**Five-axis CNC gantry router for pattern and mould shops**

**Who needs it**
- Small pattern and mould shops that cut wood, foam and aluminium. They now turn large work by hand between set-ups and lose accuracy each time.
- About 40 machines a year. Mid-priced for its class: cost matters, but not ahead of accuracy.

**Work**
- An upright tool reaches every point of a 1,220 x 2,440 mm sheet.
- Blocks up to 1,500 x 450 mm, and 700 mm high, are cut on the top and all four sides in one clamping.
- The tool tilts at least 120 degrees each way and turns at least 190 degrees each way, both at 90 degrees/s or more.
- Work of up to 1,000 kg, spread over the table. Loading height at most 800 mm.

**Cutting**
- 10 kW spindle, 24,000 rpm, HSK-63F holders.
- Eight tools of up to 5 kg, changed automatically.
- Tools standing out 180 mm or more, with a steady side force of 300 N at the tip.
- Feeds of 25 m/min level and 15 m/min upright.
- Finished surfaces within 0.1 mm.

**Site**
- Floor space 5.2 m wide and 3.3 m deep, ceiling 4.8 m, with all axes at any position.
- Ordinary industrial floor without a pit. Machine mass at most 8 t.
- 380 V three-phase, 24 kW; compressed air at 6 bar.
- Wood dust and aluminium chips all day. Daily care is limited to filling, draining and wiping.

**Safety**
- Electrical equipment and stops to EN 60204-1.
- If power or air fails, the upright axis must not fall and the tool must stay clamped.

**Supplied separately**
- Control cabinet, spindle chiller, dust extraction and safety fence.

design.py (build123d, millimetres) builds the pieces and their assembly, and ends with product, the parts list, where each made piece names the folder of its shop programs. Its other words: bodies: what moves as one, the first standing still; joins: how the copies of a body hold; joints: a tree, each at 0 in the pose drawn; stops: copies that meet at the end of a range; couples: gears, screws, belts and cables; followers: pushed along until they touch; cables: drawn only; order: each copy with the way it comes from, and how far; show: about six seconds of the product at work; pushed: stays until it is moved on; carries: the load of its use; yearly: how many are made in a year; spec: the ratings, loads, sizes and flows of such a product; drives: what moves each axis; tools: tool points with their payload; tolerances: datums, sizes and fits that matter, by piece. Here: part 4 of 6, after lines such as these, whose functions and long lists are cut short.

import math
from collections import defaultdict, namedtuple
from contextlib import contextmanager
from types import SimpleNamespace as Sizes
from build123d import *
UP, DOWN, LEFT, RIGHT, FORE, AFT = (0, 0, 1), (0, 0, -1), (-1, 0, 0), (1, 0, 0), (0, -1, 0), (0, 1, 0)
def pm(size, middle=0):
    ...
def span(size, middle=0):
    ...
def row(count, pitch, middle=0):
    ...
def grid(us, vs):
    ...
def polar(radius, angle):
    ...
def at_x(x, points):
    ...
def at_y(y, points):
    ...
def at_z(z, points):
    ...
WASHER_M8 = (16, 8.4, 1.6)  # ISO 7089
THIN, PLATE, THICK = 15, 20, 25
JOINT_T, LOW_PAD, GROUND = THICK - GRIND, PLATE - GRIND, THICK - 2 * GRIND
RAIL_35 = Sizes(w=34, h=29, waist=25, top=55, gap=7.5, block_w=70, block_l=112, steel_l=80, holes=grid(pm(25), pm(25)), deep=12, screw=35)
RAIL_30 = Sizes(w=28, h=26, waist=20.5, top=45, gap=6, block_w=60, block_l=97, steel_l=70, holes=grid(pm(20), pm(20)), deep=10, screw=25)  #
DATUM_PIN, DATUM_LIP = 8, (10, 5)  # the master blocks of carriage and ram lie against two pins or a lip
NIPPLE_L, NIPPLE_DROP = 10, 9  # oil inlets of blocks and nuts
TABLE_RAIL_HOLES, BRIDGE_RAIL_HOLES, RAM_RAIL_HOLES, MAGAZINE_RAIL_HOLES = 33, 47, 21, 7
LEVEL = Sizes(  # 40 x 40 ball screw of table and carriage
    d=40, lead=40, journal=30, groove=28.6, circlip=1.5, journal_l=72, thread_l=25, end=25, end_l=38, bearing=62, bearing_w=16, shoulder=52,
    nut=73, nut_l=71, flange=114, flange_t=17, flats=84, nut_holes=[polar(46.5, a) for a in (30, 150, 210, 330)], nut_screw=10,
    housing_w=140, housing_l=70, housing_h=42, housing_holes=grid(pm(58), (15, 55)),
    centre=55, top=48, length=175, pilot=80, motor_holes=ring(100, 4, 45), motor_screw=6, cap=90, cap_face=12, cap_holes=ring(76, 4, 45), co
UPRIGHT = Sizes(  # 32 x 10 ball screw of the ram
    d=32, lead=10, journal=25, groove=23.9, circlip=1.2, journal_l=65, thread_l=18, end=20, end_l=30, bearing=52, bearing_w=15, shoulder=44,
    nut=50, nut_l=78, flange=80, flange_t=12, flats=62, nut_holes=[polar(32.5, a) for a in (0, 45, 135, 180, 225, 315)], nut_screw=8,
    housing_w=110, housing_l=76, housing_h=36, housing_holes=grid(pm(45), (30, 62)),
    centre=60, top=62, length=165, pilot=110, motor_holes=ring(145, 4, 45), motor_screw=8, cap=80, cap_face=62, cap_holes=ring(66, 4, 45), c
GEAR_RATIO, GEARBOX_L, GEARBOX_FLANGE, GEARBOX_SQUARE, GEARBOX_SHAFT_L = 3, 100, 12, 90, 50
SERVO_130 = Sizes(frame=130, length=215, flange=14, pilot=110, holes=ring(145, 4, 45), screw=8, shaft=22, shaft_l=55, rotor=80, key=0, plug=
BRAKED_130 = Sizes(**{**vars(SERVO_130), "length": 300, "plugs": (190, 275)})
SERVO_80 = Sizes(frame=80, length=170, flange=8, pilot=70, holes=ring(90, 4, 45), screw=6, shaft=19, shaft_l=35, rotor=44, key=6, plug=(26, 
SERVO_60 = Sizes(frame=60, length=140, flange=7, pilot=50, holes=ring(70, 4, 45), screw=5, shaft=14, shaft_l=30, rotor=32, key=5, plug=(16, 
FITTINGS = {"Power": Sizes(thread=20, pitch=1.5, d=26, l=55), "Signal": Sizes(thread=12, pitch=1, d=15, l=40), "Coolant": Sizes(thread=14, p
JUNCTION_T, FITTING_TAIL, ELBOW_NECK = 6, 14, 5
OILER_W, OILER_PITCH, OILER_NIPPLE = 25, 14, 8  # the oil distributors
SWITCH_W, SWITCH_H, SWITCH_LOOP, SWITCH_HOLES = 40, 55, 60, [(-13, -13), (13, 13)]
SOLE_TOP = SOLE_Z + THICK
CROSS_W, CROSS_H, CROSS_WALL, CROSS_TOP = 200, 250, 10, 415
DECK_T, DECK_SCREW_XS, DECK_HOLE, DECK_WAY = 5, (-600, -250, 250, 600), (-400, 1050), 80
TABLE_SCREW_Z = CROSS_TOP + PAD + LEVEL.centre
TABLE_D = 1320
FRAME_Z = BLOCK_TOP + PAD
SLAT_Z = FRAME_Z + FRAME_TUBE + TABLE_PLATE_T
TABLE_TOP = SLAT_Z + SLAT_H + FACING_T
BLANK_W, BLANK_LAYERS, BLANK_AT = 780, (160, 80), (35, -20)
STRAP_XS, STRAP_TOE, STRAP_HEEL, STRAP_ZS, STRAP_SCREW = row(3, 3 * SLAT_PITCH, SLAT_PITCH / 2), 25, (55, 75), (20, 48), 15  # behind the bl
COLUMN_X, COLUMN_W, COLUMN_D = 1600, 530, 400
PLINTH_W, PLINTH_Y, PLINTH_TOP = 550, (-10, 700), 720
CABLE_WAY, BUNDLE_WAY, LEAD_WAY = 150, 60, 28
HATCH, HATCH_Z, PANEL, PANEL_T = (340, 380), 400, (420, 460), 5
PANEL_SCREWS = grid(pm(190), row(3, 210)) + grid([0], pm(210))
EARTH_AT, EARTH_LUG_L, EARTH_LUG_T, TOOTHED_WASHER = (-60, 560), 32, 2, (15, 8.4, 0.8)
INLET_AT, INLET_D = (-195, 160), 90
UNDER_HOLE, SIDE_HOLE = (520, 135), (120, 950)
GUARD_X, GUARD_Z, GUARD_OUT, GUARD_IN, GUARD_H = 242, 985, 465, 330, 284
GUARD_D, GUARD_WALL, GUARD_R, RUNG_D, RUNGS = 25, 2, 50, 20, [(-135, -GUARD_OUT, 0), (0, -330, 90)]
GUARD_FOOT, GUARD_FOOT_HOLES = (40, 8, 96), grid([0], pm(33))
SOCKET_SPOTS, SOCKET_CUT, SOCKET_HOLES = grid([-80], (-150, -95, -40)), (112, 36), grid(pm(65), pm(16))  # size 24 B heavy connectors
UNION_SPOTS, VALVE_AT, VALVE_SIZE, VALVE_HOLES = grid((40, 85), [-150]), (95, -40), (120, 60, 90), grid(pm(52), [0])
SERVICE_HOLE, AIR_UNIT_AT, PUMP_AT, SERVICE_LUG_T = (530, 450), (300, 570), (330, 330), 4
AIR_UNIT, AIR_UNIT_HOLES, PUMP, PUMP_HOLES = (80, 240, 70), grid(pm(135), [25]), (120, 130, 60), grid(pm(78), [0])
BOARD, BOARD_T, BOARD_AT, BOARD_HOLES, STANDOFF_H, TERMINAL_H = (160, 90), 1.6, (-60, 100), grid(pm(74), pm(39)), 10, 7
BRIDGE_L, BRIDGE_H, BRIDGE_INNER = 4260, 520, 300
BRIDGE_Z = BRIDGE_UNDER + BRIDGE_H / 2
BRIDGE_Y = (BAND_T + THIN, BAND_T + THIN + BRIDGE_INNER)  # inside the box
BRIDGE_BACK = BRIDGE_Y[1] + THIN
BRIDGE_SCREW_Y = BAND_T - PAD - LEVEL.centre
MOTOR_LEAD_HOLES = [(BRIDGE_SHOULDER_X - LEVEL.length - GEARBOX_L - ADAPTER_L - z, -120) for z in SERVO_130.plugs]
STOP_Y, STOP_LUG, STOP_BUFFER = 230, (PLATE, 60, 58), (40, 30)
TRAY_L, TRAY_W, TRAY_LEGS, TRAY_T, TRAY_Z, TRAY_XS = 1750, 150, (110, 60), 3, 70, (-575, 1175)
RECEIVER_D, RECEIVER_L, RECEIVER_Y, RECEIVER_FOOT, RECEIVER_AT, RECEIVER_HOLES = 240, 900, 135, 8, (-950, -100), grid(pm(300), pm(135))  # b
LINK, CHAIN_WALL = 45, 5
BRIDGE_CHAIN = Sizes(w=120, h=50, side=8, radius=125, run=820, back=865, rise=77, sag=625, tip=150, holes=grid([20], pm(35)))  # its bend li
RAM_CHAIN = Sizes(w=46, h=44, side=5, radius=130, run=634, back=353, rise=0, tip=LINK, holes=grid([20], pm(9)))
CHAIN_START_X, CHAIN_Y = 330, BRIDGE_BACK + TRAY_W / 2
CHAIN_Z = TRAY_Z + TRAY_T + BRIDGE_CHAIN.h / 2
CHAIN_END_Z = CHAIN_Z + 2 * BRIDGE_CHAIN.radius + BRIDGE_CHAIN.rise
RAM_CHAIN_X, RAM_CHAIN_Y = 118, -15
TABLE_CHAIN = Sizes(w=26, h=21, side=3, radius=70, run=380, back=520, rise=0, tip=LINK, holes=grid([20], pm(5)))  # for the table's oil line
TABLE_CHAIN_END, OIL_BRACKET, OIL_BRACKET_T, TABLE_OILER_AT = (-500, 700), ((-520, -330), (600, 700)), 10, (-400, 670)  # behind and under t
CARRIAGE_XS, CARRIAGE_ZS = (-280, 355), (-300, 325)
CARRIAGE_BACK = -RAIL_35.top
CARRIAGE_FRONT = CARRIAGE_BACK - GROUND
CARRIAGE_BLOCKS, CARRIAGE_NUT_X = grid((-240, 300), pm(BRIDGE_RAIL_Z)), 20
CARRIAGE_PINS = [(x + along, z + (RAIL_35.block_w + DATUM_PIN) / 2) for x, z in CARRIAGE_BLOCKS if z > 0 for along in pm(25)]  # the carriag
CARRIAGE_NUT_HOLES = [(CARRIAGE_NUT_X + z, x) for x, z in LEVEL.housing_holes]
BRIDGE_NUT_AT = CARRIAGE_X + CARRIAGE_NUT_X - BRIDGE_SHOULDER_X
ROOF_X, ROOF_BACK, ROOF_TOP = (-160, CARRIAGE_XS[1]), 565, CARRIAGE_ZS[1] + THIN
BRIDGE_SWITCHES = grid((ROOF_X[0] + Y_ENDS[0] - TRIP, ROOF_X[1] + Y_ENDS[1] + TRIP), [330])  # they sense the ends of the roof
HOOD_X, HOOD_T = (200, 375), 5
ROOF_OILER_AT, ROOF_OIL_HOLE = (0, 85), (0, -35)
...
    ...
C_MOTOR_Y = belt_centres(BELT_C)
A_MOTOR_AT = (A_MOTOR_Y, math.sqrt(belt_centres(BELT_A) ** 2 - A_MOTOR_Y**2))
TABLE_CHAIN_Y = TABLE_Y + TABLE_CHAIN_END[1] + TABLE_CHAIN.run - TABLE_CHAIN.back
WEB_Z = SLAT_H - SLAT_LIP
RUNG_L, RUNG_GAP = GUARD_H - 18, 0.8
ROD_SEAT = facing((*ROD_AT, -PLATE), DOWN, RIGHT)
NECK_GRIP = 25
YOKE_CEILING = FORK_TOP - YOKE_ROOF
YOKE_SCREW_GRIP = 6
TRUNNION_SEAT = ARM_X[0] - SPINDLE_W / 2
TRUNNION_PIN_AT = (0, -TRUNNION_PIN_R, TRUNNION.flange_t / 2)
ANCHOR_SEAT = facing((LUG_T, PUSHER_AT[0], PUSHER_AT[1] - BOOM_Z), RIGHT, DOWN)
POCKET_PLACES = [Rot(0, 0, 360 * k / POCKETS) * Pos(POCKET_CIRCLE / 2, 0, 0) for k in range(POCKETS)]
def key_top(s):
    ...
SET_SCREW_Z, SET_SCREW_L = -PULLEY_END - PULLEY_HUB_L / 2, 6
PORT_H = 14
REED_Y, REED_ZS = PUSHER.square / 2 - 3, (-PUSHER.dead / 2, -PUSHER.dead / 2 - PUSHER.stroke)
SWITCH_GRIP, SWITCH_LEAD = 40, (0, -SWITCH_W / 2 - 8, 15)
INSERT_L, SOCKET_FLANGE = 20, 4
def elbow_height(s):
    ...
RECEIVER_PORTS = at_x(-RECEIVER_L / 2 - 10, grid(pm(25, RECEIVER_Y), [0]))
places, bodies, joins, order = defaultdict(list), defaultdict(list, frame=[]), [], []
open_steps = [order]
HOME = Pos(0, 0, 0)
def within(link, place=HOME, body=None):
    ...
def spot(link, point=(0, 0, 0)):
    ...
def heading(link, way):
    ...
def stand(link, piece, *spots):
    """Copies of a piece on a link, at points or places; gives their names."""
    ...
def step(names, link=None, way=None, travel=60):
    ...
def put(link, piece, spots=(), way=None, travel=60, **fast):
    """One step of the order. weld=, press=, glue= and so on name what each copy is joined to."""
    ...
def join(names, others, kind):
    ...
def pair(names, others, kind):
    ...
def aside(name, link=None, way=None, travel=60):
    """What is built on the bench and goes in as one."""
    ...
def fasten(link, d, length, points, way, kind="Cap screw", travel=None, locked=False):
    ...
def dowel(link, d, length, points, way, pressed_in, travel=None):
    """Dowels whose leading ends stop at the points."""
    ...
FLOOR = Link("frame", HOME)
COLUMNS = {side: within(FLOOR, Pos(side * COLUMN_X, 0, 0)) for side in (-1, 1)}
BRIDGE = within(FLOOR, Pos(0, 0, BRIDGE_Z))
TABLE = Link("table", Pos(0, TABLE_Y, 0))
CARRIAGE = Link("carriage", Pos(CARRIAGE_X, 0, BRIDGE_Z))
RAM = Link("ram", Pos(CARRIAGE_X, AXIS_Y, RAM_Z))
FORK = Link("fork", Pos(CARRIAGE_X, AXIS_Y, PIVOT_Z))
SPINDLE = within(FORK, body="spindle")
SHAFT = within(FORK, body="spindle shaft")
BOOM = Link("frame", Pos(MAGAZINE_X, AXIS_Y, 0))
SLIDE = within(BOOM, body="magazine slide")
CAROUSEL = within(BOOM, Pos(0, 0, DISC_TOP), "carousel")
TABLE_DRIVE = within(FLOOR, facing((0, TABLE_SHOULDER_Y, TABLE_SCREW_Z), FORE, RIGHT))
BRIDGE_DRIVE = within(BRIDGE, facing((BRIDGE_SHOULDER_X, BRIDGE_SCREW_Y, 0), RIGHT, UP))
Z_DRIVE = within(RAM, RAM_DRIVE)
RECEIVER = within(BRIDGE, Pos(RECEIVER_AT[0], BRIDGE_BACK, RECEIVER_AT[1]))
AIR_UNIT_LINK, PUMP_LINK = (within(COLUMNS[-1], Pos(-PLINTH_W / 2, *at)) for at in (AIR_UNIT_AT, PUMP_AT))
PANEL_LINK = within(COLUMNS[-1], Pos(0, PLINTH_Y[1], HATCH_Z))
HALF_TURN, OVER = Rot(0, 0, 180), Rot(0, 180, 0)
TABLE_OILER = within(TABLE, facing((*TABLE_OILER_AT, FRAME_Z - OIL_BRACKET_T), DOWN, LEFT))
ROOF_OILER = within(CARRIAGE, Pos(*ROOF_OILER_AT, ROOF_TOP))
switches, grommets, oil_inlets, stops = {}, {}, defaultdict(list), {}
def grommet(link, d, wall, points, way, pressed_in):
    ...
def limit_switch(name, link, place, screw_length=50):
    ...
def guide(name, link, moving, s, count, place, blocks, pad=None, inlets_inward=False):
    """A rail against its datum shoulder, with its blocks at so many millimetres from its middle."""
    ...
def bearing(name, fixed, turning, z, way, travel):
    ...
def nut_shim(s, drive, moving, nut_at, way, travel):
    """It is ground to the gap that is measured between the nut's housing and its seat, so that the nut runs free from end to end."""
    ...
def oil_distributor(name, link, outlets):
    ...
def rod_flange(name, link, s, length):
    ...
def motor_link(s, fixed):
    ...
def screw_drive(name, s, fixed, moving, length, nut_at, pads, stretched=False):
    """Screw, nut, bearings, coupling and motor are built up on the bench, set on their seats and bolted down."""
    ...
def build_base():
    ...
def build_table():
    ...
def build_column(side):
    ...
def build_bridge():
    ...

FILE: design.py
def build_carriage():
    with aside("carriage", CARRIAGE, FORE, 700):
        plate = put(CARRIAGE, "Carriage plate", [(0, CARRIAGE_BACK, 0)])
        roof = put(CARRIAGE, "Carriage roof", [(0, 0, ROOF_TOP)], UP, weld=plate)
        put(CARRIAGE, "Chain hood", [(0, CHAIN_Y, ROOF_TOP)], UP, weld=roof)
        put(CARRIAGE, "Chain mast", [(x, RAM_CHAIN_Y + RAM_CHAIN.h / 2, ROOF_TOP) for x in pm(RAM_CHAIN_X)], UP, weld=roof)
        put(CARRIAGE, "Striker", [(0, STOP_Y, CARRIAGE_ZS[1])], DOWN, weld=roof)
        dowel(CARRIAGE, DATUM_PIN, 20, at_y(CARRIAGE_BACK - 12, CARRIAGE_PINS), AFT, plate)
    fasten(CARRIAGE, 8, 35, [point for block in CARRIAGE_BLOCKS for point in at_y(CARRIAGE_FRONT, moved(RAIL_35.holes, block))], FORE)
    nut_shim(LEVEL, BRIDGE_DRIVE, CARRIAGE, BRIDGE_NUT_AT, UP, CARRIAGE_XS[1])
    fasten(CARRIAGE, 10, 45, at_y(CARRIAGE_FRONT, CARRIAGE_NUT_HOLES), FORE)
    dowel(CARRIAGE, 12, 36, at_y(CARRIAGE_FRONT + 20, SADDLE_DOWELS), FORE, plate)
    grommet(CARRIAGE, LEAD_WAY, THIN, at_z(ROOF_TOP, [ROOF_OIL_HOLE]), UP, roof)
    oil_distributor("Carriage", ROOF_OILER, 10)


def build_ram():
    with aside("ram", RAM, FORE, 300):
        plate = put(RAM, "Ram plate")
        tube = put(RAM, "Ram tube", way=FORE, weld=plate)
        flange = put(RAM, "Ram flange", way=DOWN, weld=plate + tube)
        lid = put(RAM, "Ram lid", [(0, 0, RAM_H)], FORE, weld=plate)
        put(RAM, "Chain tab", [(x, CHAIN_LID_Y - RAM_CHAIN.h / 2, RAM_H) for x in pm(RAM_CHAIN_X)], UP, weld=lid)
        arm = put(RAM, "Rod arm", [(0, 0, ROD_ARM_Z)], RIGHT, weld=plate)
        put(RAM, "Rod arm rib", [(RAM_PLATE_W / 2, RAM_FRONT + RAM_PLATE_T / 2, ROD_ARM_Z - PLATE)], RIGHT, weld=plate + arm)
        put(RAM, "Trip dog", [(-RAM_PLATE_W / 2, 0, z) for z in DOG_ZS], LEFT, weld=plate)
        put(RAM, "Junction shelf", [(0, 0, JUNCTION_Z)], FORE, 150, weld=plate)
        for kind, x, y in RAM_JUNCTIONS.values():
            put(RAM, f"{kind} coupler", [facing((x, y, JUNCTION_Z), DOWN)], DOWN, 20)
        dowel(RAM, DATUM_PIN, 24, at_z(RAM_H + COVER_PIN_H - 24, COVER_PINS), UP, lid)
        for x in pm(RAM_RAIL_X):
            guide("Ram", RAM, CARRIAGE, RAIL_30, RAM_RAIL_HOLES, facing((x, RAM_BACK, RAM_RAIL_Z), AFT, UP), sorted({z + BRIDGE_Z - RAM_Z - RAM_RAIL_Z for _, z in RAM_BLOCKS}))
        screw_drive("Ram", UPRIGHT, Z_DRIVE, CARRIAGE, RAM_SCREW_L, RAM_NUT_AT, plate)
        put(CARRIAGE, "Block spacer", at_y(SADDLE_FRONT, RAM_BLOCKS[:2]), AFT)
        for name, block in zip(("lower", "upper"), RAM_BLOCKS[2:]):
            with aside(f"{name} datum spacer", CARRIAGE, AFT):  # its dowels are pressed in on an anvil, before it lies on its guide block
                spacer = put(CARRIAGE, "Datum spacer", at_y(SADDLE_FRONT, [block]))
                dowel(CARRIAGE, DATUM_PIN, 20, at_y(SADDLE_FRONT - 10, moved(SPACER_PINS, block)), AFT, spacer)
        nut_shim(UPRIGHT, Z_DRIVE, CARRIAGE, RAM_NUT_AT, AFT, 20)
        put(CARRIAGE, "Saddle", [(0, CARRIAGE_FRONT, 0)], AFT)
        fasten(CARRIAGE, 8, 75, [point for block in RAM_BLOCKS for point in at_y(SADDLE_FRONT + SADDLE_GRIP, moved(RAIL_30.holes, block))], AFT)
        fasten(CARRIAGE, 10, 30, at_y(SADDLE_FRONT + SADDLE_GRIP, RAM_NUT_HOLES), AFT)
    fasten(CARRIAGE, 12, 45, at_y(SADDLE_FRONT, SADDLE_BOLTS), FORE)
    limit_switch("ram", CARRIAGE, facing(*at_y(SADDLE_FRONT, [RAM_SWITCH_AT]), FORE, LEFT))
    with aside("perch", CARRIAGE, FORE, 150):
        back = put(CARRIAGE, "Perch back", [(0, CARRIAGE_FRONT, 0)])
        put(CARRIAGE, "Perch shelf", [(*BALANCE_AT, BALANCE_Z)], UP, weld=back)
    fasten(CARRIAGE, 10, 40, at_y(CARRIAGE_FRONT - PLATE, PERCH_BOLTS), FORE)
    drawn_out = BRIDGE_Z + BALANCE_Z - BALANCE.out - RAM_Z - ROD_ARM_Z + PLATE
    step(stand(BALANCE_LINK, "Balance cylinder") + stand(within(BALANCE_LINK, body="ram"), "Balance rod", (0, 0, drawn_out)), FLOOR, UP, drawn_out + 100)
    fasten(BALANCE_LINK, 10, 35, at_z(PLATE, BALANCE.holes), UP)
    rod_flange("Balance", within(RAM, Pos(0, 0, ROD_ARM_Z) * ROD_SEAT), BALANCE_FLANGE, 35)
    return flange


BALANCE_LINK = within(CARRIAGE, facing((*BALANCE_AT, BALANCE_Z), DOWN, RIGHT))
C_REDUCER = within(RAM, facing((0, 0, C_SEAT), DOWN, AFT))
A_REDUCER = within(FORK, facing((DRIVE_FLOOR + REDUCER_A.flange_t, 0, 0), LEFT, AFT))
C_MOTOR = within(RAM, facing((0, C_MOTOR_Y, POST_H + MOTOR_PLATE_T), DOWN, RIGHT))
A_MOTOR = within(FORK, facing((A_MOTOR_X, *A_MOTOR_AT), RIGHT, AFT))


def belt_link(reducer, s, motor):
    """The belt's plane, with x from the reducer's axis toward the motor's."""
    toward = (reducer.datum.inverse() * motor.datum).position
    return within(reducer, Pos(0, 0, -s.hub_z + PULLEY_RECESS - PULLEY_W / 2) * Rot(0, 0, math.degrees(math.atan2(toward.Y, toward.X))))


def large_pulley_link(name, reducer, s, motor, belt):
    groove = 90 - math.degrees(belt_slant(belt)) + 180 / belt.large
    return within(belt_link(reducer, s, motor), Pos(0, 0, PULLEY_W / 2 - PULLEY_RECESS) * Rot(0, 0, groove), f"{name} input")


def fit_reducer(name, reducer, s, output, motor, belt):
    pulley = large_pulley_link(name, reducer, s, motor, belt)
    step(stand(reducer, f"{name} reducer housing") + stand(within(reducer, body=output.body), f"{name} reducer output") + stand(pulley, f"{name} reducer input", (0, 0, s.hub_z)), reducer, DOWN, 80)
    fasten(reducer, s.screw, 5 * s.screw - 5, at_z(0, s.holes), DOWN)
    put(pulley, f"{name} pulley", way=DOWN, travel=30)
    fasten(pulley, 4, 16, at_z(PULLEY_RECESS - PULLEY_W, s.hub_holes), DOWN, locked=True)


def motor_unit(name, reducer, s, motor, servo, belt, plate_link, plate_at):
    """A servo on its slotted plate, with the keyed pulley turned to meet the belt's teeth."""
    plane, slant, centres = belt_link(reducer, s, motor), belt_slant(belt), belt_centres(belt)
    groove = 90 - math.degrees(slant + (BELT_PITCH / 2 - centres * math.cos(slant)) / pitch_radius(belt.small))
    reach = (motor.datum.inverse() * plane.datum).position.Z
    against = Vector(heading(motor, UP)).dot(Vector(heading(plane, UP))) < 0
    pulley = within(plane, Pos(centres, 0, 0) * Rot(0, 0, groove) * Rot(180 * against, 0, 0), f"{name} motor")
    step(stand(motor, f"{name} servo case") + stand(pulley, f"{name} servo rotor", (0, 0, -reach)))
    step(stand(plate_link, f"{name} motor plate", plate_at), motor, UP, 40)
    fasten(motor, servo.screw, 2 * servo.screw + 2, at_z(-servo.flange, servo.holes), DOWN)
    put(pulley, f"{name} motor pulley", way=UP, travel=40)
    fasten(pulley, 4, SET_SCREW_L, [(key_top(servo) + SET_SCREW_L, 0, SET_SCREW_Z)], RIGHT, "Set screw")


def fit_belt(name, reducer, s, motor):
    open_steps[-1].append({"put": stand(belt_link(reducer, s, motor), f"{name} belt"), "in_place": "wound"})  # slipped over the pulleys, then tensioned at the motor's slots


def elbow_link(line):
    return within(FORK, facing((-IDLE_FLOOR - JUNCTION_T, ELBOW_YS[line], IDLE_WINDOW_Z), LEFT, DOWN))


def build_head():
    with aside("C unit", RAM, DOWN, 260):
        neck = put(RAM, "Neck")
        dowel(RAM, 10, 20, at_z(-10, NECK_DOWELS), UP, neck)
        stops["neck"], = fasten(RAM, 6, 10, [(*C_STOP_PIN, DOG_GROOVE_H - NECK_H)], DOWN, travel=30, locked=True)
        fit_reducer("C", C_REDUCER, REDUCER_C, FORK, C_MOTOR, BELT_C)
        put(RAM, "Motor post", at_z(0, POSTS), UP)
        with aside("C motor", RAM, UP, 80):
            motor_unit("C", C_REDUCER, REDUCER_C, C_MOTOR, SERVO_80, BELT_C, RAM, (0, 0, POST_H))
        fasten(RAM, 6, 85, at_z(POST_H + MOTOR_PLATE_T, POSTS), UP)
        fit_belt("C", C_REDUCER, REDUCER_C, C_MOTOR)
    fasten(RAM, 10, 45, at_z(-NECK_GRIP, NECK_BOLTS), DOWN, travel=90)
    left = within(FORK, HALF_TURN)
    with aside("yoke", FORK, DOWN, 130):
        yoke = put(FORK, "Yoke")
        liner, = put(FORK, "Cable liner", [(0, 0, YOKE_CEILING)], DOWN, LINER_L + 10, press=yoke)
        stops["yoke"], = fasten(FORK, 6, 10, [(*C_STOP_PIN, FORK_TOP)], UP, locked=True)
        put(within(FORK, body="stop dog"), "Stop dog", [Pos(0, 0, FORK_TOP) * Rot(0, 0, 180 + math.degrees(math.atan2(*C_STOP_PIN[::-1])))], UP, 20)
    fasten(FORK, 6, 14, at_z(FORK_TOP - REGISTER - YOKE_SCREW_GRIP, REDUCER_C.out_holes), DOWN, travel=100)
    wrap, = stand(FORK, "Bundle sleeve", (0, 0, YOKE_CEILING + LINER_L))
    order.append({"put": [wrap], "in_place": "wound"})
    pair([wrap], [liner], "press")
    put(FORK, "Yoke lid", [(0, 0, YOKE_Z)], DOWN, 20)
    fasten(FORK, 4, 10, at_z(YOKE_Z - YOKE_LID_T, YOKE_LID_SCREWS), DOWN, "Button screw")
    trunnion_link = within(SPINDLE, facing((-SPINDLE_W / 2, 0, 0), LEFT, AFT))
    with aside("drive arm", FORK, RIGHT, 260):
        arm = put(FORK, "Drive arm")
        fit_reducer("A", A_REDUCER, REDUCER_A, SPINDLE, A_MOTOR, BELT_A)
        put(SPINDLE, "Cheek", [(SPINDLE_W / 2, 0, 0)], LEFT, 20)
        fasten(SPINDLE, 5, 14, at_x(SPINDLE_W / 2 + CHEEK_T - REGISTER - CHEEK_GRIP, REDUCER_A.out_holes), LEFT)
        _, _, shaft = step(stand(SPINDLE, "Spindle housing") + stand(SPINDLE, "Spindle nose") + stand(SHAFT, "Spindle shaft"), FORK, LEFT, 20)
        fasten(SPINDLE, 8, 20, at_x(SPINDLE_W / 2 + CHEEK_GRIP, CHEEK_BOLTS), RIGHT, travel=110)
        put(FORK, "Arm plug", [facing(point, RIGHT) for point in at_x(DRIVE_FLOOR, CHEEK_BOLTS)], RIGHT, 80, press=arm)
        trunnion = put(trunnion_link, "Trunnion", way=UP, travel=20)
        fasten(trunnion_link, 6, 16, at_z(CHEEK_GRIP, TRUNNION.holes), UP)
        dowel(trunnion_link, A_STOP_PIN, TRUNNION_PIN_L, [TRUNNION_PIN_AT], FORE, trunnion, 25)
        inner, _ = bearing("Trunnion bearing", within(trunnion_link, body="fork"), trunnion_link, TRUNNION_SEAT, UP, 30)
        join(inner, trunnion, "press")
    fasten(FORK, 8, 50, at_x(ARM_X[0] + YOKE_GRIP, YOKE_BOLTS), RIGHT, travel=95)
    with aside("idle arm", left, RIGHT, 40):
        arm = put(left, "Idle arm")
        pins = dowel(left, A_STOP_PIN, A_STOP_PIN_L, at_x(IDLE_FLOOR - 2, A_STOP_PINS), LEFT, arm)
        pair(put(left, "Stop bush", [facing(point, LEFT) for point in at_x(ARM_X[0], A_STOP_PINS)], LEFT, 20), pins, "press")
    fasten(left, 8, 50, at_x(ARM_X[0] + YOKE_GRIP, YOKE_BOLTS), RIGHT, travel=95)
    for link in (FORK, left):
        dowel(link, 6, 40, at_x(ARM_X[0] - 10, YOKE_DOWELS), RIGHT, yoke, 95)
    with aside("elbows", FORK, LEFT, 70):
        put(FORK, "Elbow plate", [(-IDLE_FLOOR, 0, 0)])
        for line in ELBOW_YS:
            put(elbow_link(line), f"{RAM_JUNCTIONS[line][0]} elbow", way=UP, travel=20)
    fasten(left, 5, 16, at_x(IDLE_FLOOR + JUNCTION_T, ELBOW_PLATE_SCREWS), RIGHT, travel=70)
    with aside("A motor", FORK, RIGHT, 190):
        motor_unit("A", A_REDUCER, REDUCER_A, A_MOTOR, SERVO_60, BELT_A, FORK, (A_MOTOR_X, 0, 0))
    fasten(FORK, 6, 16, at_x(A_MOTOR_X + MOTOR_PLATE_T, A_PLATE_SCREWS), RIGHT, travel=45)
    fit_belt("A", A_REDUCER, REDUCER_A, A_MOTOR)
    for link in (FORK, left):
        put(link, "Arm cover", [(ARM_X[1], 0, 0)], RIGHT, 20)
        fasten(link, 5, 20, at_x(ARM_X[1] + SHELL_GRIP, SHELL_SCREWS), RIGHT, travel=40)
    with aside("tool", FORK, DOWN, 40):
        holder = put(SHAFT, "Tool holder", [(0, 0, NOSE_Z)], press=[shaft])  # the drawbar clamps it, and lets it go for a tool change
        put(SHAFT, "Cutter", [(0, 0, NOSE_Z)], DOWN, 45, clamp=holder)


PUSHER_LINK = within(SLIDE, facing((PUSHER_X, *PUSHER_AT), RIGHT, DOWN))


def build_magazine():
    middle = (BOOM_BACK + BOOM_FRONT) / 2
    put(BOOM, "Boom shim", [(0, BOOM_BACK + PLATE, BOOM_Z)], FORE)
    with aside("boom", BOOM, FORE):
        boom = put(BOOM, "Boom", [(0, middle, BOOM_Z)])
        put(BOOM, "Boom mount", [(0, BOOM_BACK, BOOM_Z)], AFT, weld=boom)
        put(BOOM, "Boom cap", [(BOOM_X[0], middle, BOOM_Z)], LEFT, weld=boom)
        put(BOOM, "Rod anchor", [(BOOM_X[1], 0, BOOM_Z)], RIGHT, weld=boom)
        put(BOOM, "Boom pad", [(MAGAZINE_RAIL_X, BOOM_FRONT, BOOM_Z)], FORE, weld=boom)
    put(BOOM, "Mount washer", [facing(point, FORE) for point in at_y(BOOM_BACK, MOUNT_BOLTS)], FORE, 20)
    fasten(BOOM, 12, 45, at_y(BOOM_BACK - MOUNT_WASHER[2], MOUNT_BOLTS), FORE)
    guide("Magazine", BOOM, SLIDE, RAIL_30, MAGAZINE_RAIL_HOLES, facing((MAGAZINE_RAIL_X, BOOM_FRONT - LOW_PAD, BOOM_Z), FORE, RIGHT), [SLIDE_BLOCK_X - MAGAZINE_RAIL_X])
    with aside("magazine slide", SLIDE, FORE, 160):
        plate = put(SLIDE, "Slide plate", [(0, SLIDE_BACK, BOOM_Z)])
        shelf = put(SLIDE, "Slide shelf", [(0, 0, SHELF_Z)], DOWN, weld=plate)
        put(SLIDE, "Pusher lug", [(PUSHER_X, 0, SHELF_Z)], UP, 240, weld=plate + shelf)
        put(SLIDE, "Cable cleat", [(BUNDLE_X, CLEAT_Y, SHELF_Z)], UP, 20)
        fasten(SLIDE, 4, 20, at_z(SHELF_Z + CLEAT_H, moved(CLEAT_HOLES, (BUNDLE_X, CLEAT_Y))), UP, locked=True)
    screws = moved(RAIL_30.holes, (SLIDE_BLOCK_X, BOOM_Z))
    put(SLIDE, "Washer M8", [facing(point, FORE) for point in at_y(SLIDE_FRONT, screws)], FORE, 20)
    fasten(SLIDE, 8, 25, at_y(SLIDE_FRONT - WASHER_M8[2], screws), FORE)
    step(stand(PUSHER_LINK, "Magazine cylinder") + stand(within(PUSHER_LINK, body="frame"), "Magazine rod", (0, 0, PUSHER.stroke)), SLIDE, LEFT, PUSHER.stroke + 70)
    fasten(PUSHER_LINK, 6, 25, at_z(LUG_T, PUSHER.holes), UP)
    rod_flange("Magazine", within(BOOM, Pos(BOOM_X[1], 0, BOOM_Z) * ANCHOR_SEAT), PUSHER_FLANGE, 20)
    step(stand(SLIDE, "Indexer case", (0, 0, SHELF_Z)) + stand(within(SLIDE, body="carousel"), "Indexer output", (0, 0, SHELF_Z)), SLIDE, UP, 90)
    fasten(SLIDE, 6, 22, at_z(SHELF_Z + GEARBOX_FLANGE, INDEXER_HOLES), UP)
    with aside("carousel", CAROUSEL, DOWN, 80):
        put(CAROUSEL, "Disc")
        put(CAROUSEL, "Disc hub", way=UP, travel=20)
        fasten(CAROUSEL, 6, 16, at_z(-DISC_T, DISC_SCREWS), DOWN)
        forks = put(CAROUSEL, "Tool fork", POCKET_PLACES, UP, 20)
        fasten(CAROUSEL, 5, 18, [point for place in POCKET_PLACES for point in seen(place, at_z(TOOL_FORK_T, TOOL_FORK_HOLES))], UP, locked=True)
    put(CAROUSEL, "Hub washer", [(0, 0, -DISC_T - 3)], DOWN, 20)
    fasten(CAROUSEL, 8, 25, [(0, 0, -DISC_T - 3)], DOWN, locked=True)
    for place, fork in list(zip(POCKET_PLACES, forks))[1:]:  # the first pocket's holder is in the spindle
        put(within(CAROUSEL, place), "Tool holder", [(0, 0, (TOOL_FORK_T + RIB_TIP - HSK_ROOT) / 2 - HSK_GROOVE_Z)], RIGHT, 55, snap=[fork])


BRIDGE_CHAIN_LINK = within(BRIDGE, Pos(CHAIN_START_X, CHAIN_Y, CHAIN_Z))
RAM_CHAIN_LINKS = {side: within(CARRIAGE, facing((side * RAM_CHAIN_X, RAM_CHAIN_Y, MAST_TOP - LINK), FORE, UP)) for side in (-1, 1)}
TABLE_CHAIN_LINK = within(FLOOR, facing((TABLE_CHAIN_END[0], TABLE_CHAIN_Y, CROSS_TOP + DECK_T + TABLE_CHAIN.h / 2), UP, FORE))
EARTH_LINK = within(COLUMNS[-1], Pos(*EARTH_AT, SOLE_TOP))
BOARD_LINK = within(PANEL_LINK, facing((BOARD_AT[0], -STANDOFF_H, BOARD_AT[1]), FORE, RIGHT))


def chain(piece, s, link, moving, fixed_wall, moving_wall, path=None):
    """An energy chain is laid in as one, and screwed down at both ends."""
    far = within(link, Pos(s.run - s.back, 0, 2 * s.radius + s.rise) * Rot(180, 0, 0), moving.body)
    ends = stand(link, piece) + stand(far, f"{piece} end link")
    if path:
        order.append({"put": ends, "path": path})
    else:
        step(ends, link, RIGHT, 250)
    for end, wall in ((link, fixed_wall), (far, moving_wall)):
        fasten(end, 5, 2 * math.ceil((wall + CHAIN_WALL) / 2), at_z(-s.h / 2 - wall, s.holes), DOWN)


def build_fittings():
    chain("Bridge chain", BRIDGE_CHAIN, BRIDGE_CHAIN_LINK, CARRIAGE, TRAY_T, HOOD_T)
    for link in RAM_CHAIN_LINKS.values():
        chain("Ram chain", RAM_CHAIN, link, RAM, THIN, TAB_T)
    chain("Table chain", TABLE_CHAIN, TABLE_CHAIN_LINK, TABLE, DECK_T, OIL_BRACKET_T, [[0, 300, 0], [0, 0, 200], [0, 700, 0]])
    grommet(RAM, BUNDLE_WAY, PLATE, [(0, LID_HOLE_Y, RAM_H)], UP, ["Ram lid-1"])
    grommet(COLUMNS[-1], BUNDLE_WAY, PLATE, at_x(-COLUMN_W / 2, [SIDE_HOLE]), LEFT, ["Cabled column side-1"])
    grommet(COLUMNS[-1], BUNDLE_WAY, PLATE, at_x(PLINTH_W / 2, [UNDER_HOLE]), RIGHT, ["Plinth inner side-1"])
    grommet(COLUMNS[-1], BUNDLE_WAY, PLATE, at_x(-PLINTH_W / 2, [SERVICE_HOLE]), LEFT, ["Plinth service side-1"])
    for piece, link, screws in (("Air unit", AIR_UNIT_LINK, AIR_UNIT_HOLES), ("Oil pump", PUMP_LINK, PUMP_HOLES)):
        put(link, piece, way=LEFT)
        fasten(link, 6, 16, at_x(-SERVICE_LUG_T, screws), LEFT, travel=150, locked=True)
    with aside("ram cover"):
        cover = put(RAM, "Ram cover")
        put(RAM, "Cover top", [(0, 0, RAM_H)], UP, 20, weld=cover)
    order[-1]["path"] = [[0, 0, COVER_PIN_H + 2], [0, -360, 0]]
    for x, way in ((-COVER_W / 2, LEFT), (COVER_W / 2, RIGHT)):
        fasten(RAM, 6, 12, at_x(x, grid(COVER_SCREW_YS, COVER_SCREW_ZS)), way, "Button screw")
    for side, column in COLUMNS.items():
        guard = within(column, Pos(side * GUARD_X, -GUARD_FOOT[1], GUARD_Z) * (HOME if side > 0 else OVER))
        with aside(f"guard {side:+}", guard, FORE):
            hoop = put(guard, "Guard hoop")
            for x, y, turn in RUNGS:
                rung = within(guard, Pos(x, y, -RUNG_GAP / 2) * Rot(0, 0, turn))
                put(rung, "Guard rung", way=AFT, travel=30, weld=hoop)
                open_steps[-1][-1]["turn"] = {"at": spot(rung, (RUNG_D / 2, 0, (GUARD_D + RUNG_GAP - GUARD_H) / 2)), "axis": heading(rung, AFT), "angle": 45}
            put(guard, "Guard foot", at_y(GUARD_FOOT[1], grid([0], span(GUARD_H))), AFT, weld=hoop)
        fasten(guard, 8, 20, [point for z in span(GUARD_H) for point in at_y(0, moved(GUARD_FOOT_HOLES, (0, z)))], FORE, locked=True)
    put(COLUMNS[-1], "Inlet grommet", [facing(*at_y(PLINTH_Y[0], [INLET_AT]), FORE)], FORE, 30, press=["Left plinth front-1"])
    put(EARTH_LINK, "Earth lug", way=UP, travel=20)
    put(EARTH_LINK, "Toothed washer", [(0, 0, EARTH_LUG_T)], UP, 20)
    fasten(EARTH_LINK, 8, 16, [(0, 0, EARTH_LUG_T + TOOTHED_WASHER[2])], UP)
    with aside("connector panel", PANEL_LINK, AFT, 90):
        put(PANEL_LINK, "Connector panel")
        put(PANEL_LINK, "Heavy connector", [facing(point, AFT, RIGHT) for point in at_y(PANEL_T, SOCKET_SPOTS)], AFT, 30)
        fasten(PANEL_LINK, 4, 10, [point for socket in SOCKET_SPOTS for point in at_y(PANEL_T + SOCKET_FLANGE, moved(SOCKET_HOLES, socket))], AFT)
        put(PANEL_LINK, "Bulkhead union", [facing(point, AFT) for point in at_y(PANEL_T, UNION_SPOTS)], AFT, 30)
        put(PANEL_LINK, "Union nut", [facing(point, FORE) for point in at_y(0, UNION_SPOTS)], FORE, 25)
        put(PANEL_LINK, "Valve island", at_y(0, [VALVE_AT]), FORE, 20)
        fasten(PANEL_LINK, 5, 16, at_y(PANEL_T, moved(VALVE_HOLES, VALVE_AT)), AFT)
        put(BOARD_LINK, "Standoff", at_z(-STANDOFF_H, BOARD_HOLES), UP, 20)
        put(BOARD_LINK, "Signal board", way=UP, travel=20)
        fasten(BOARD_LINK, 3, 6, at_z(BOARD_T, BOARD_HOLES), UP)
    put(COLUMNS[1], "Access cover", [(0, PLINTH_Y[1], HATCH_Z)], AFT)
    for column in COLUMNS.values():
        fasten(column, 6, 16, at_y(PLINTH_Y[1] + PANEL_T, moved(PANEL_SCREWS, (0, HATCH_Z))), AFT, "Button screw")


def clamp_blank():
    x, y = BLANK_AT
    back = y + BLANK_W / 2
    screws = grid(STRAP_XS, [back + STRAP_SCREW])
    put(TABLE, "Slot nut", at_z(SLAT_Z + WEB_Z, screws), FORE, TABLE_D)
    lower = put(TABLE, "Lower blank", [(x, y, TABLE_TOP)], FORE, TABLE_D)
    put(TABLE, "Upper blank", [(x, y, TABLE_TOP + BLANK_LAYERS[0])], FORE, BLANK_W + 20, glue=lower)
    put(TABLE, "Strap clamp", at_z(TABLE_TOP, grid(STRAP_XS, [back])), AFT, 40)
    fasten(TABLE, 8, 65, at_z(TABLE_TOP + STRAP_ZS[1], screws), UP)


build_base()
build_table()
build_column(-1)
build_column(1)
build_bridge()
build_carriage()
build_ram()
build_head()
build_magazine()
build_fittings()
clamp_blank()

# ================================================================ cables and hoses
# Rails, all from the control cabinet through the three heavy connectors behind the left plinth:
#   spindle inverter, 380 V 22 A: first connector -> spindle lead, 4 x 4 mm2
#   five servo drives and the indexer's, 380 V, 17 A peak at most: second connector -> one power lead a motor, 4 x 1.5 mm2 (head and indexer 4 x 0.75),
#     with the 24 V 0.8 A brake pair inside the leads of Z, C and A
#   encoders, 5 V 0.2 A each from their drives: third connector -> one shielded lead a motor; the spindle's also carries its tool sensors
#   24 V 2 A: third connector -> signal board and its fuse -> five limit switches, the magazine's two end switches, the valve island's pressure switch and five coils
#   24 V 1 A: third connector -> oil pump, whose lead also carries its level switch
#   24 V 0.2 A, from the safety relay: third connector -> the air unit's dump valve
#   earth: first connector -> 10 mm2 wire -> its own screw in the left column's sole; each power lead has an earth core
# The cabinet has the main switch and a breaker for each drive. Its stop buttons, the limit switches and a loss of air start a category 1 stop (EN 60204-1):
#   at once the dump valve vents the valve island, and every drive and the inverter brake at their peak current into their braking resistors
#   (the loaded table within 16 mm, the carriage within 10, the spindle within 3 s); then the safety relay takes the torque off, drops the brakes and opens the contactors.
#   If the mains fail, each servo drive shorts its motor's windings, and the inverter brakes on the spindle's own energy.
# Air, 6 bar: the shop's hose -> air unit (shut-off, filter) -> dump valve -> valve island -> tool release, nose purge, taper blast, both ends of the magazine's cylinder.
#   The magazine's valve has a coil for each way and a vented middle position, so without current the slide stands still and can be pushed by hand; springs keep the tool clamped.
#   Ahead of the dump valve: check valve and precision regulator -> 40 litre receiver -> balance cylinder, whose force so stays within 6 % over the stroke without venting.
# Oil: pump -> one main to the table's distributor and one to the carriage's -> a metered line to each guide block and ball nut of X, Y and Z.
# Coolant: first and second union -> the spindle's jacket.
cables = []
POWER, SIGNAL, AIR, WATER, OIL = "black rubber", "dark grey plastic", "black plastic", "blue plastic", "light grey plastic"
LEFT_COLUMN = COLUMNS[-1]


def rounded_path(points, radii):
    """Where each bend of a line through the points begins and ends: (the corner's number, point, direction)."""
    points = [Vector(point) for point in points]
    ways = [(b - a).normalized() for a, b in zip(points, points[1:])]
    stations = [(0, points[0], ways[0])]
    for k in range(1, len(points) - 1):
        reach = radii[k] * math.tan(math.radians(ways[k - 1].get_angle(ways[k])) / 2)
        for way, side in ((ways[k - 1], -1), (ways[k], 1)):
            if (points[k] + way * side * reach - stations[-1][1]).dot(way) > 1:
                stations.append((k, points[k] + way * side * reach, way))
    return [*stations, (len(points) - 1, points[-1], ways[-1])]


def lay(d, finish, *corners):
    """A cable through corners (link, point) or (link, point, radius); a bend's radius is three diameters and a little, unless given."""
    stations = rounded_path([spot(link, point) for link, point, *_ in corners], [corner[2] if len(corner) > 2 else 3.2 * d for corner in corners])
    cables.append({"d": d, "finish": finish, "through": [[corners[k][0].body, [round(v, 2) for v in point], [round(v, 4) for v in way]] for k, point, way in stations]})


def socket(number, x):
    return SOCKET_SPOTS[number][0] + x, PANEL_T - INSERT_L, SOCKET_SPOTS[number][1]


def union(number):
    return UNION_SPOTS[number][0], PANEL_T - INSERT_L, UNION_SPOTS[number][1]


def valve(number, z):
    return row(5, 22, VALVE_AT[0])[number], -VALVE_SIZE[1], VALVE_AT[1] + z


TERMINALS = {name: (x, y) for y, names, pitch in ((24, ("table front", "table rear", "bridge left", "bridge right", "ram"), 26), (-24, ("cabinet", "magazine", "valves"), 46))
             for name, x in zip(names, row(len(names), pitch))}


def terminal(name):
    return BOARD_AT[0] + TERMINALS[name][0], -STANDOFF_H - BOARD_T - TERMINAL_H, BOARD_AT[1] + TERMINALS[name][1]


def from_panel(start):
    return (PANEL_LINK, start), (PANEL_LINK, (start[0], -170, start[2]))


def up_column(start, x, y, z):
    """From the panel into a lane of the left column's cable way, and up to that height."""
    return *from_panel(start), (LEFT_COLUMN, (x, COLUMN_D / 2 + y, HATCH_Z + start[2] + 40)), (LEFT_COLUMN, (x, COLUMN_D / 2 + y, z))


def through_chain(s, link, moving, side, inward, spare=0):
    """A line through an energy chain, so far beside and inside its middle, from end to end or, with spare, between the end links."""
    far, top, end = s.run + s.radius - inward, 2 * s.radius - inward, s.run - s.back
    sag = [(s.sag, top, 300), (end + s.tip + 2 * LINK, top + s.rise, 300)] if s.rise else []
    line = [(spare, inward, 0), (far, inward, s.radius - inward), (far, top, s.radius - inward), *sag, (end + (s.tip if spare else 0), top + s.rise, 0)]
    return [(link if k < 2 else within(link, body=moving.body), (x, side, z), radius) for k, (x, z, radius) in enumerate(line)]


def to_carriage(start, side, inward):
    z = BRIDGE_Z + CHAIN_Z + inward
    return *up_column(start, -side, -inward, z), (LEFT_COLUMN, (-side, CHAIN_Y + side, z)), *through_chain(BRIDGE_CHAIN, BRIDGE_CHAIN_LINK, CARRIAGE, side, inward)


def to_ram(start, lane, hand, x, inward):
    """Through the bridge chain, along the carriage's roof, and over one of the upright chains."""
    y, z, near = RAM_CHAIN_Y - inward, CHAIN_END_Z - lane[1], hand * 58 + x
    roof = [(near, CHAIN_Y + lane[0], z), (near, y, z), (near, y, z + 120), (hand * RAM_CHAIN_X + x, y, z + 270)]
    return *to_carriage(start, *lane), *[(CARRIAGE, point) for point in roof], *through_chain(RAM_CHAIN, RAM_CHAIN_LINKS[hand], RAM, -x, inward)


def down_ram(line, d, finish, start, lane, hand, x, inward):
    """Lays a line of the head from the panel to the ram's shelf, and gives the corners by which it leaves its plug there."""
    kind, u, v = RAM_JUNCTIONS[line]
    tail, mouth = JUNCTION_Z + FITTING_TAIL, JUNCTION_Z - FITTINGS[kind].l
    lay(d, finish, *to_ram(start, lane, hand, x, inward), (RAM, (hand * RAM_CHAIN_X + x, CHAIN_LID_Y + inward, RAM_H - 70)), (RAM, (u, v, tail + 30)), (RAM, (u, v, tail)))
    return (RAM, (u, v, mouth)), (RAM, (u, v, RAM_TUBE_TOP - 50))


def through_liner(u, v, z):
    return (RAM, (u, v, RAM_TUBE_TOP / 2)), (FORK, (u, v, z))


def clock_spring(lane, hand, start, layer, d):
    """From the spindle's gland through the trunnion, and outward round the A axis until it heads up the arm.

    Each line lies free for 0.8 m or more, in one and a half turns at least, which wind and unwind by bending.
    """
    x, reach, curl = COIL_X - lane * COIL_PITCH, 3.2 * d, CURL_R + layer * COIL_PITCH
    lean = math.degrees(math.atan2(reach, COIL_PITCH - CURL_R))
    inner, outer, count = math.hypot(reach, COIL_PITCH - CURL_R) + curl, COIL_R + layer * COIL_PITCH, 10
    sweep = (720 - start - lean) / count
    root = polar((1 + layer) * COIL_PITCH, start)
    corners = [(root, reach), (moved([root], polar(reach + curl * math.tan(math.radians(lean / 2)), start + 90))[0], curl)]
    for k in range(count):
        radius = inner + (outer - inner) * (k + 0.5) / count
        corners.append((polar(radius / math.cos(math.radians(sweep / 2)), start + lean + (k + 0.5) * sweep), 0.9 * radius))
    corners.append(((outer, 60), reach))
    gland = (TRUNNION.spigot + 0.5 - GLAND[1] - SPINDLE_W / 2, hand * root[0], root[1])
    return (SPINDLE, gland), *[(FORK, (x, hand * y, z), radius) for (y, z), radius in corners]


def plug(motor, servo, number, out=0):
    return motor, (-servo.frame / 2 - servo.plug[1] - out, 0, -servo.plugs[number])


def switch_lead(name, out):
    x, y, z = SWITCH_LEAD
    return (switches[name], (x, y - out, z)), (switches[name], SWITCH_LEAD)


for s, link, moving, strands in ((BRIDGE_CHAIN, BRIDGE_CHAIN_LINK, CARRIAGE, 3), (TABLE_CHAIN, TABLE_CHAIN_LINK, TABLE, 1), *[(RAM_CHAIN, link, RAM, 1) for link in RAM_CHAIN_LINKS.values()]):
    for side in row(strands, (s.w - s.h) / 2):
        lay(s.h - 1, "black plastic", *through_chain(s, link, moving, side, 0, LINK))
for line, d, *way, (u, v) in (
    ("spindle", 13, POWER, socket(0, 0), (-6, -8), -1, -9, -7, (0, -13)),
    ("sensors", 7, SIGNAL, socket(2, 38), (-6, 9), 1, 7, -10, (-12, -9)),
    ("flow", 8, WATER, union(0), (-19, -8), -1, 8, -9, (-4, -2)),
    ("return", 8, WATER, union(1), (-31, -8), -1, 11, 1, (-15, 1)),
    ("release", 6, AIR, valve(0, 20), (-16, 9), 1, -12, 3, (3, 5)),
    ("purge", 6, AIR, valve(1, 20), (-25, 9), 1, -4, 1, (-4, 9)),
    ("blast", 6, AIR, valve(2, 20), (-34, 9), 1, 4, 0, (-12, 10)),
):
    z = IDLE_WINDOW_Z - 6 - u
    past_motor = [(FORK, (-45, v, z))] if ELBOW_YS[line] > v else []
    lay(d, way[0], *down_ram(line, d, *way), *through_liner(u, v, z), *past_motor, (elbow_link(line), (0, 0, -FITTING_TAIL - 14)), (elbow_link(line), (0, 0, -FITTING_TAIL)))
CORES = [("spindle", 6, POWER, *offset) for offset in grid(pm(3.5), pm(3.5))]  # the spindle's three phases and its earth, as single cores
for lane, (hand, start, *tails) in enumerate((
    (-1, -54, *CORES[:2]),
    (-1, 18, *CORES[2:]),
    (1, -54, ("purge", 6, AIR, 0, 0), ("blast", 6, AIR, 0, 0)),
    (1, 18, ("release", 6, AIR, 0, 0), ("return", 8, WATER, 0, 0)),
    (-1, 90, ("sensors", 6, SIGNAL, 0, 0), ("flow", 8, WATER, 0, 0)),
)):
    for layer, (line, d, finish, u, v) in enumerate(tails):
        s = FITTINGS[RAM_JUNCTIONS[line][0]]
        lay(d, finish, *clock_spring(lane, hand, start, layer, tails[1][1]), *[(elbow_link(line), (s.l + out, u, elbow_height(s) + v)) for out in (22, 0)])
for number, (line, d, *way, (u, v)) in enumerate((("A power", 7, POWER, socket(1, -45), (7, -8), -1, 1, 10, (12, 6)), ("A encoder", 6, SIGNAL, socket(2, -45), (4, 9), 1, 0, 9, (12, -4)))):
    x, y, z = A_MOTOR_X - SERVO_60.plugs[number], 10 * number - 60, A_MOTOR_AT[1] - 10 * (1 - number)
    lay(d, way[0], *down_ram(line, d, *way), *through_liner(u, v, z), (FORK, (u - 8, y, z)), (FORK, (x, y, A_MOTOR_AT[1])), plug(A_MOTOR, SERVO_60, number))
for number, (line, d, *way) in enumerate((("C power", 8, POWER, socket(1, -27), (17, -8), -1, -10, 9), ("C encoder", 6, SIGNAL, socket(2, -30), (13, 9), 1, 12, 1))):
    x, z = -RAM_TUBE[0] / 2 + 15, 2 * SERVO_80.length
    lay(d, way[0], *down_ram(line, d, *way), (RAM, (x, C_MOTOR_Y - 60 * (1 - number), z)), plug(C_MOTOR, SERVO_80, number, 27), plug(C_MOTOR, SERVO_80, number))
for number, (d, finish) in enumerate(((11, POWER), (6, SIGNAL))):
    # Z motor
    x, inward, rise = (-11, -8, CHAIN_LID_Y - 6) if number == 0 else (-1, -10, CHAIN_LID_Y - 25)
    motor_end = plug(motor_link(UPRIGHT, Z_DRIVE), BRAKED_130, number)
    lay(d, finish, *to_ram(socket(1 + number, -12), ((29, -8), (22, 9))[number], 1, x, inward), (RAM, (RAM_CHAIN_X + x, CHAIN_LID_Y + inward, RAM_H - 75 - 20 * number)),
        (RAM, (0, rise, RAM_H - 75 - 20 * number)), (RAM, (0, rise, RAM_H + MOTOR_GAP + BRAKED_130.plugs[number])), motor_end)
    # Y motor
    (x, z), motor = MOTOR_LEAD_HOLES[number], motor_link(LEVEL, BRIDGE_DRIVE)
    lay(d, finish, *up_column(socket(1 + number, 6), -25 + 15 * number, 40, BRIDGE_Z + z + 20 * number), (BRIDGE, (x, COLUMN_D / 2 + 40, z + 20 * number)), (BRIDGE, (x, BRIDGE_Y[0] + 40, z)),
        (BRIDGE, (x, BRIDGE_SCREW_Y, z)), plug(motor, SERVO_130, number))


def to_slide(start, lane):
    """Out of the column's side, and up in a hanging loop to the cleat at the back of the slide."""
    y, z, x, level = SIDE_HOLE[0] + lane, SIDE_HOLE[1], BUNDLE_X + lane, SHELF_Z + BUNDLE_H / 2
    loop = [(LEFT_COLUMN, (-150, y, z)), (LEFT_COLUMN, (-370, y, z), 70), (LEFT_COLUMN, (lane - 420, -50, z + 150), 150), (SLIDE, (x, SHELF_TAIL + 28, level - 120), 150)]
    return *up_column(start, lane, -42, z), *loop, (SLIDE, (x, SHELF_TAIL + 28, level))


def to_cylinder(start, lane, *ends):
    x, y, z = BUNDLE_X + lane, SLIDE_FRONT - 22, SHELF_Z + BUNDLE_H / 2
    first = (ends[0][0], ends[0][1], x - PUSHER_X)
    return *to_slide(start, lane), (SLIDE, (x, y, z)), (SLIDE, (x, y, SLIDE_TOP + 15)), *[(PUSHER_LINK, point) for point in (first, *ends)]


LANES = row(6, 7.8)
for number, (d, finish) in enumerate(((7, POWER), (6, SIGNAL))):
    # indexer
    lane, z = LANES[4 + number], SHELF_Z + INDEXER_PLUGS[number]
    lay(d, finish, *to_slide(socket(1 + number, 24), lane), (SLIDE, (BUNDLE_X + lane, 90, SHELF_Z + BUNDLE_H / 2)), (SLIDE, (15 * number - 110, 0, SHELF_Z + 40)), (SLIDE, (15 * number - 110, 0, z)), (SLIDE, (-INDEXER_SQUARE / 2 - INDEXER_PLUG[1], 0, z)))
    # one end of the magazine's cylinder, and its switch
    port, face = (-PUSHER.cap / 2, PUSHER.cap / 2 - PUSHER.dead - PUSHER.stroke)[number], PUSHER.square / 2 + PORT_H
    lay(6, AIR, *to_cylinder(valve(3, 20 - 40 * number), LANES[3 - 3 * number], (0, face + 25, port), (0, face, port)))
    x, y, z = terminal("magazine")
    lay(4, SIGNAL, *to_cylinder((x + pm(3)[number], y, z), LANES[2 - number], (pm(REED_X)[number], REED_Y + 8, REED_ZS[number] + pm(50)[number]), (pm(REED_X)[number], REED_Y + REED_H / 2, REED_ZS[number] + pm(REED_L / 2)[number])))


def under_base(start, lane):
    """From the panel, out of the plinth's inner side and under the base."""
    y, z, x = UNDER_HOLE[0] + lane, UNDER_HOLE[1] - 10, DECK_HOLE[0] + lane
    return (PANEL_LINK, start), (LEFT_COLUMN, (start[0], y, HATCH_Z + start[2])), (LEFT_COLUMN, (start[0], y, z)), (FLOOR, (x, y, z))


for number, (d, finish, lane) in enumerate(((11, POWER, 4), (6, SIGNAL, 15))):  # X motor
    motor = motor_link(LEVEL, TABLE_DRIVE)
    lay(d, finish, *under_base(socket(1 + number, 45), lane), (FLOOR, (DECK_HOLE[0] + lane, UNDER_HOLE[0] + lane, TABLE_SCREW_Z)), plug(motor, SERVO_130, number, 110), plug(motor, SERVO_130, number))
for name, lane in (("table front", -16), ("table rear", -7)):
    lead = switch_lead(name, 60)
    _, y, z = spot(*lead[0])
    lay(5, SIGNAL, *under_base(terminal(name), lane), (FLOOR, (DECK_HOLE[0] + lane, UNDER_HOLE[0] + lane, z)), (FLOOR, (DECK_HOLE[0] + lane, y, z)), *lead)
for name, (x, y), lane in zip(("bridge left", "bridge right"), BRIDGE_SWITCHES, (12, 24)):
    lay(5, SIGNAL, *up_column(terminal(name), lane, 40, BRIDGE_Z + lane), (BRIDGE, (x, COLUMN_D / 2 + 40, lane)), (BRIDGE, (x, y - SWITCH_LOOP, BRIDGE_H / 2 - 60)), *switch_lead(name, SWITCH_LOOP + SWITCH_LEAD[1]))
x, y, z = RAM_SWITCH_AT[0], SADDLE_FRONT - SWITCH_LEAD[2], CHAIN_END_Z - 9
lay(5, SIGNAL, *to_carriage(terminal("ram"), -43, 9), (CARRIAGE, (x, CHAIN_Y - 43, z)), (CARRIAGE, (x, y - 8, z)), *switch_lead("ram", 40))
for d, finish, start, end in ((9, SIGNAL, socket(2, 52), terminal("cabinet")), (6, SIGNAL, terminal("valves"), valve(0, -20))):
    lay(d, finish, (PANEL_LINK, start), (PANEL_LINK, (start[0], -115, start[2])), (PANEL_LINK, (end[0], -115, end[2])), (PANEL_LINK, end))
x, _, z = start = socket(0, 40)  # earth
lay(6, "green plastic", (PANEL_LINK, start), (PANEL_LINK, (x, -50, z)), (EARTH_LINK, (100, 0, 60)), (EARTH_LINK, (80, 0, 4)), (EARTH_LINK, (EARTH_LUG_L, 0, 4)))

INSIDE = (-150, 0, SERVICE_HOLE[1] - HATCH_Z)


def from_service(unit, size, out, z, angle):
    """From a port on the back end of the air unit or the pump, into the plinth at that angle of its hole."""
    (v, w), x = moved([polar(16, angle)], SERVICE_HOLE)[0], -PLINTH_W / 2 - out
    return (unit, (-out, size[1] / 2, z)), *[(LEFT_COLUMN, point) for point in ((x, v, spot(unit)[2] + z), (x, v, w), (INSIDE[0], v, w))]


for d, finish, *port, end in ((12, AIR, AIR_UNIT_LINK, AIR_UNIT, 42, -16, 150, valve(4, -20)), (5, SIGNAL, AIR_UNIT_LINK, AIR_UNIT, 68, 0, 90, socket(2, -52)), (6, SIGNAL, PUMP_LINK, PUMP, 68, 0, 270, socket(2, -38))):
    *way, (_, (_, y, z)) = from_service(*port)
    lay(d, finish, *way, (LEFT_COLUMN, (end[0] - 45, y, z)), (PANEL_LINK, (end[0], end[1] - 45, end[2])), (PANEL_LINK, end))
# balance
z, (inlet, outlet) = BRIDGE_Z + CHAIN_Z - 24, RECEIVER_PORTS
lay(12, AIR, *from_service(AIR_UNIT_LINK, AIR_UNIT, 42, 16, 30), *up_column(INSIDE, 0, 24, z)[2:], (LEFT_COLUMN, (0, BRIDGE_BACK + inlet[1], z)),
    (RECEIVER, (-COLUMN_X - RECEIVER_AT[0], *inlet[1:])), (RECEIVER, inlet))
x, y, z, turn = BALANCE_AT[0], BALANCE_AT[1] - BALANCE.square / 2 - PORT_H, BALANCE_Z + BALANCE.cap / 2, outlet[0] - 90
lay(12, AIR, (RECEIVER, outlet), (RECEIVER, (turn, *outlet[1:])), (BRIDGE, (RECEIVER_AT[0] + turn, CHAIN_Y + 43, CHAIN_Z - 8)), *through_chain(BRIDGE_CHAIN, BRIDGE_CHAIN_LINK, CARRIAGE, 43, -8),
    (CARRIAGE, (165, CHAIN_Y + 43, CHAIN_END_Z + 8)), (CARRIAGE, (190, -130, CHAIN_END_Z), 80), (CARRIAGE, (195, y - 95, z + 170), 120), (CARRIAGE, (x, y - 70, z)), (CARRIAGE, (x, y, z)))


def oiler_port(oiler, x, side, out):
    """The corners that leave a distributor by an outlet (side -1) or by its inlet (side 1)."""
    return [(oiler, (x, side * (OILER_W / 2 + OILER_NIPPLE + run), OILER_W / 2)) for run in (0, out)]


def before(inlet, out, link):
    """The point so far in front of an oil inlet, in a link's coordinates."""
    return tuple((link.datum.inverse() * inlet.datum * Pos(out, 0, 0)).position)


def oil_line(start, link, points, inlet, out):
    """A metered line, clipped along the steel that it follows."""
    lay(4, OIL, *start, *[(link, point) for point in points], (inlet, (out, 0, 0)), (inlet, (0, 0, 0)))


lay(6, OIL, *from_service(PUMP_LINK, PUMP, 42, 12, 210), *to_carriage(INSIDE, 32, 9)[2:], (CARRIAGE, (ROOF_OILER_AT[0], CHAIN_Y + 32, CHAIN_END_Z - 9)), *oiler_port(ROOF_OILER, 0, 1, 330)[::-1])
x, y, z = DECK_HOLE[0] + 22, UNDER_HOLE[0] + 22, CROSS_TOP + 60
lay(6, OIL, *from_service(PUMP_LINK, PUMP, 42, -12, 330), *under_base(INSIDE, 22)[2:], (FLOOR, (x, y, z)), (TABLE_CHAIN_LINK, (-150, 0, 0)), *through_chain(TABLE_CHAIN, TABLE_CHAIN_LINK, TABLE, 0, 0),
    (TABLE, (TABLE_CHAIN_END[0], TABLE_CHAIN_END[1] + 30, FRAME_Z - OIL_BRACKET_T - TABLE_CHAIN.h / 2)), *oiler_port(TABLE_OILER, 0, 1, 40)[::-1])
for x, (number, y, lane) in zip(row(5, OILER_PITCH), ((1, 555, -622), (0, 549, -615), (4, 543, 200), (2, 549, 615), (3, 555, 622))):  # table
    inlet, z = oil_inlets["Table"][number], FRAME_Z - 5
    out = 30 if number < 4 else lane - before(inlet, 0, TABLE)[0]
    points = [(TABLE_OILER_AT[0] + x, 575, z), (TABLE_OILER_AT[0] + x, y, z), (lane, y, z), (lane, before(inlet, out, TABLE)[1], z)]
    oil_line(oiler_port(TABLE_OILER, -x, -1, 45), TABLE, points, inlet, out)
OUTLETS, OIL_Z, OIL_Y = row(10, OILER_PITCH), ROOF_TOP + OILER_W / 2, CARRIAGE_BACK + NIPPLE_DROP
for x, u, (number, out, z) in zip(OUTLETS[3:8], row(5, 4.4), ((2, 24, 290), (0, 31, 283), (4, 35, 290), (1, 31, 283), (3, 24, 290))):  # carriage: through the roof, and down behind the plate
    inlet = oil_inlets["Bridge"][number]
    turn, _, end = before(inlet, out, CARRIAGE)
    points = [(u, ROOF_OIL_HOLE[1], OIL_Z), (u, ROOF_OIL_HOLE[1], z), (turn, OIL_Y, z if number < 4 else end + 30)]
    oil_line(oiler_port(ROOF_OILER, x, -1, 45), CARRIAGE, points, inlet, out)
for x, (number, lane) in zip(OUTLETS[:3] + OUTLETS[8:], ((0, -156), (1, 0), (4, 0), (3, 0), (2, 156))):  # ram: over the saddle's top edge, and down beside the upper blocks
    points = [(lane, SADDLE_FRONT - 17, z) for z in (OIL_Z, -50) if lane]
    oil_line(oiler_port(ROOF_OILER, x, -1, 125), CARRIAGE, points, oil_inlets["Ram"][number], 44)


# ================================================================ what each piece is
STEEL, SHEET, BAR_STEEL, ALUMINIUM = "mild steel S235", "steel DC01", "steel C45", "aluminium 6061-T6"
GREY, WHITE, RED, YELLOW, BLACK = "#cfd3d8 paint", "#f1f0ee paint", "#b3151b paint", "#e8a018 paint", "#151517 paint"
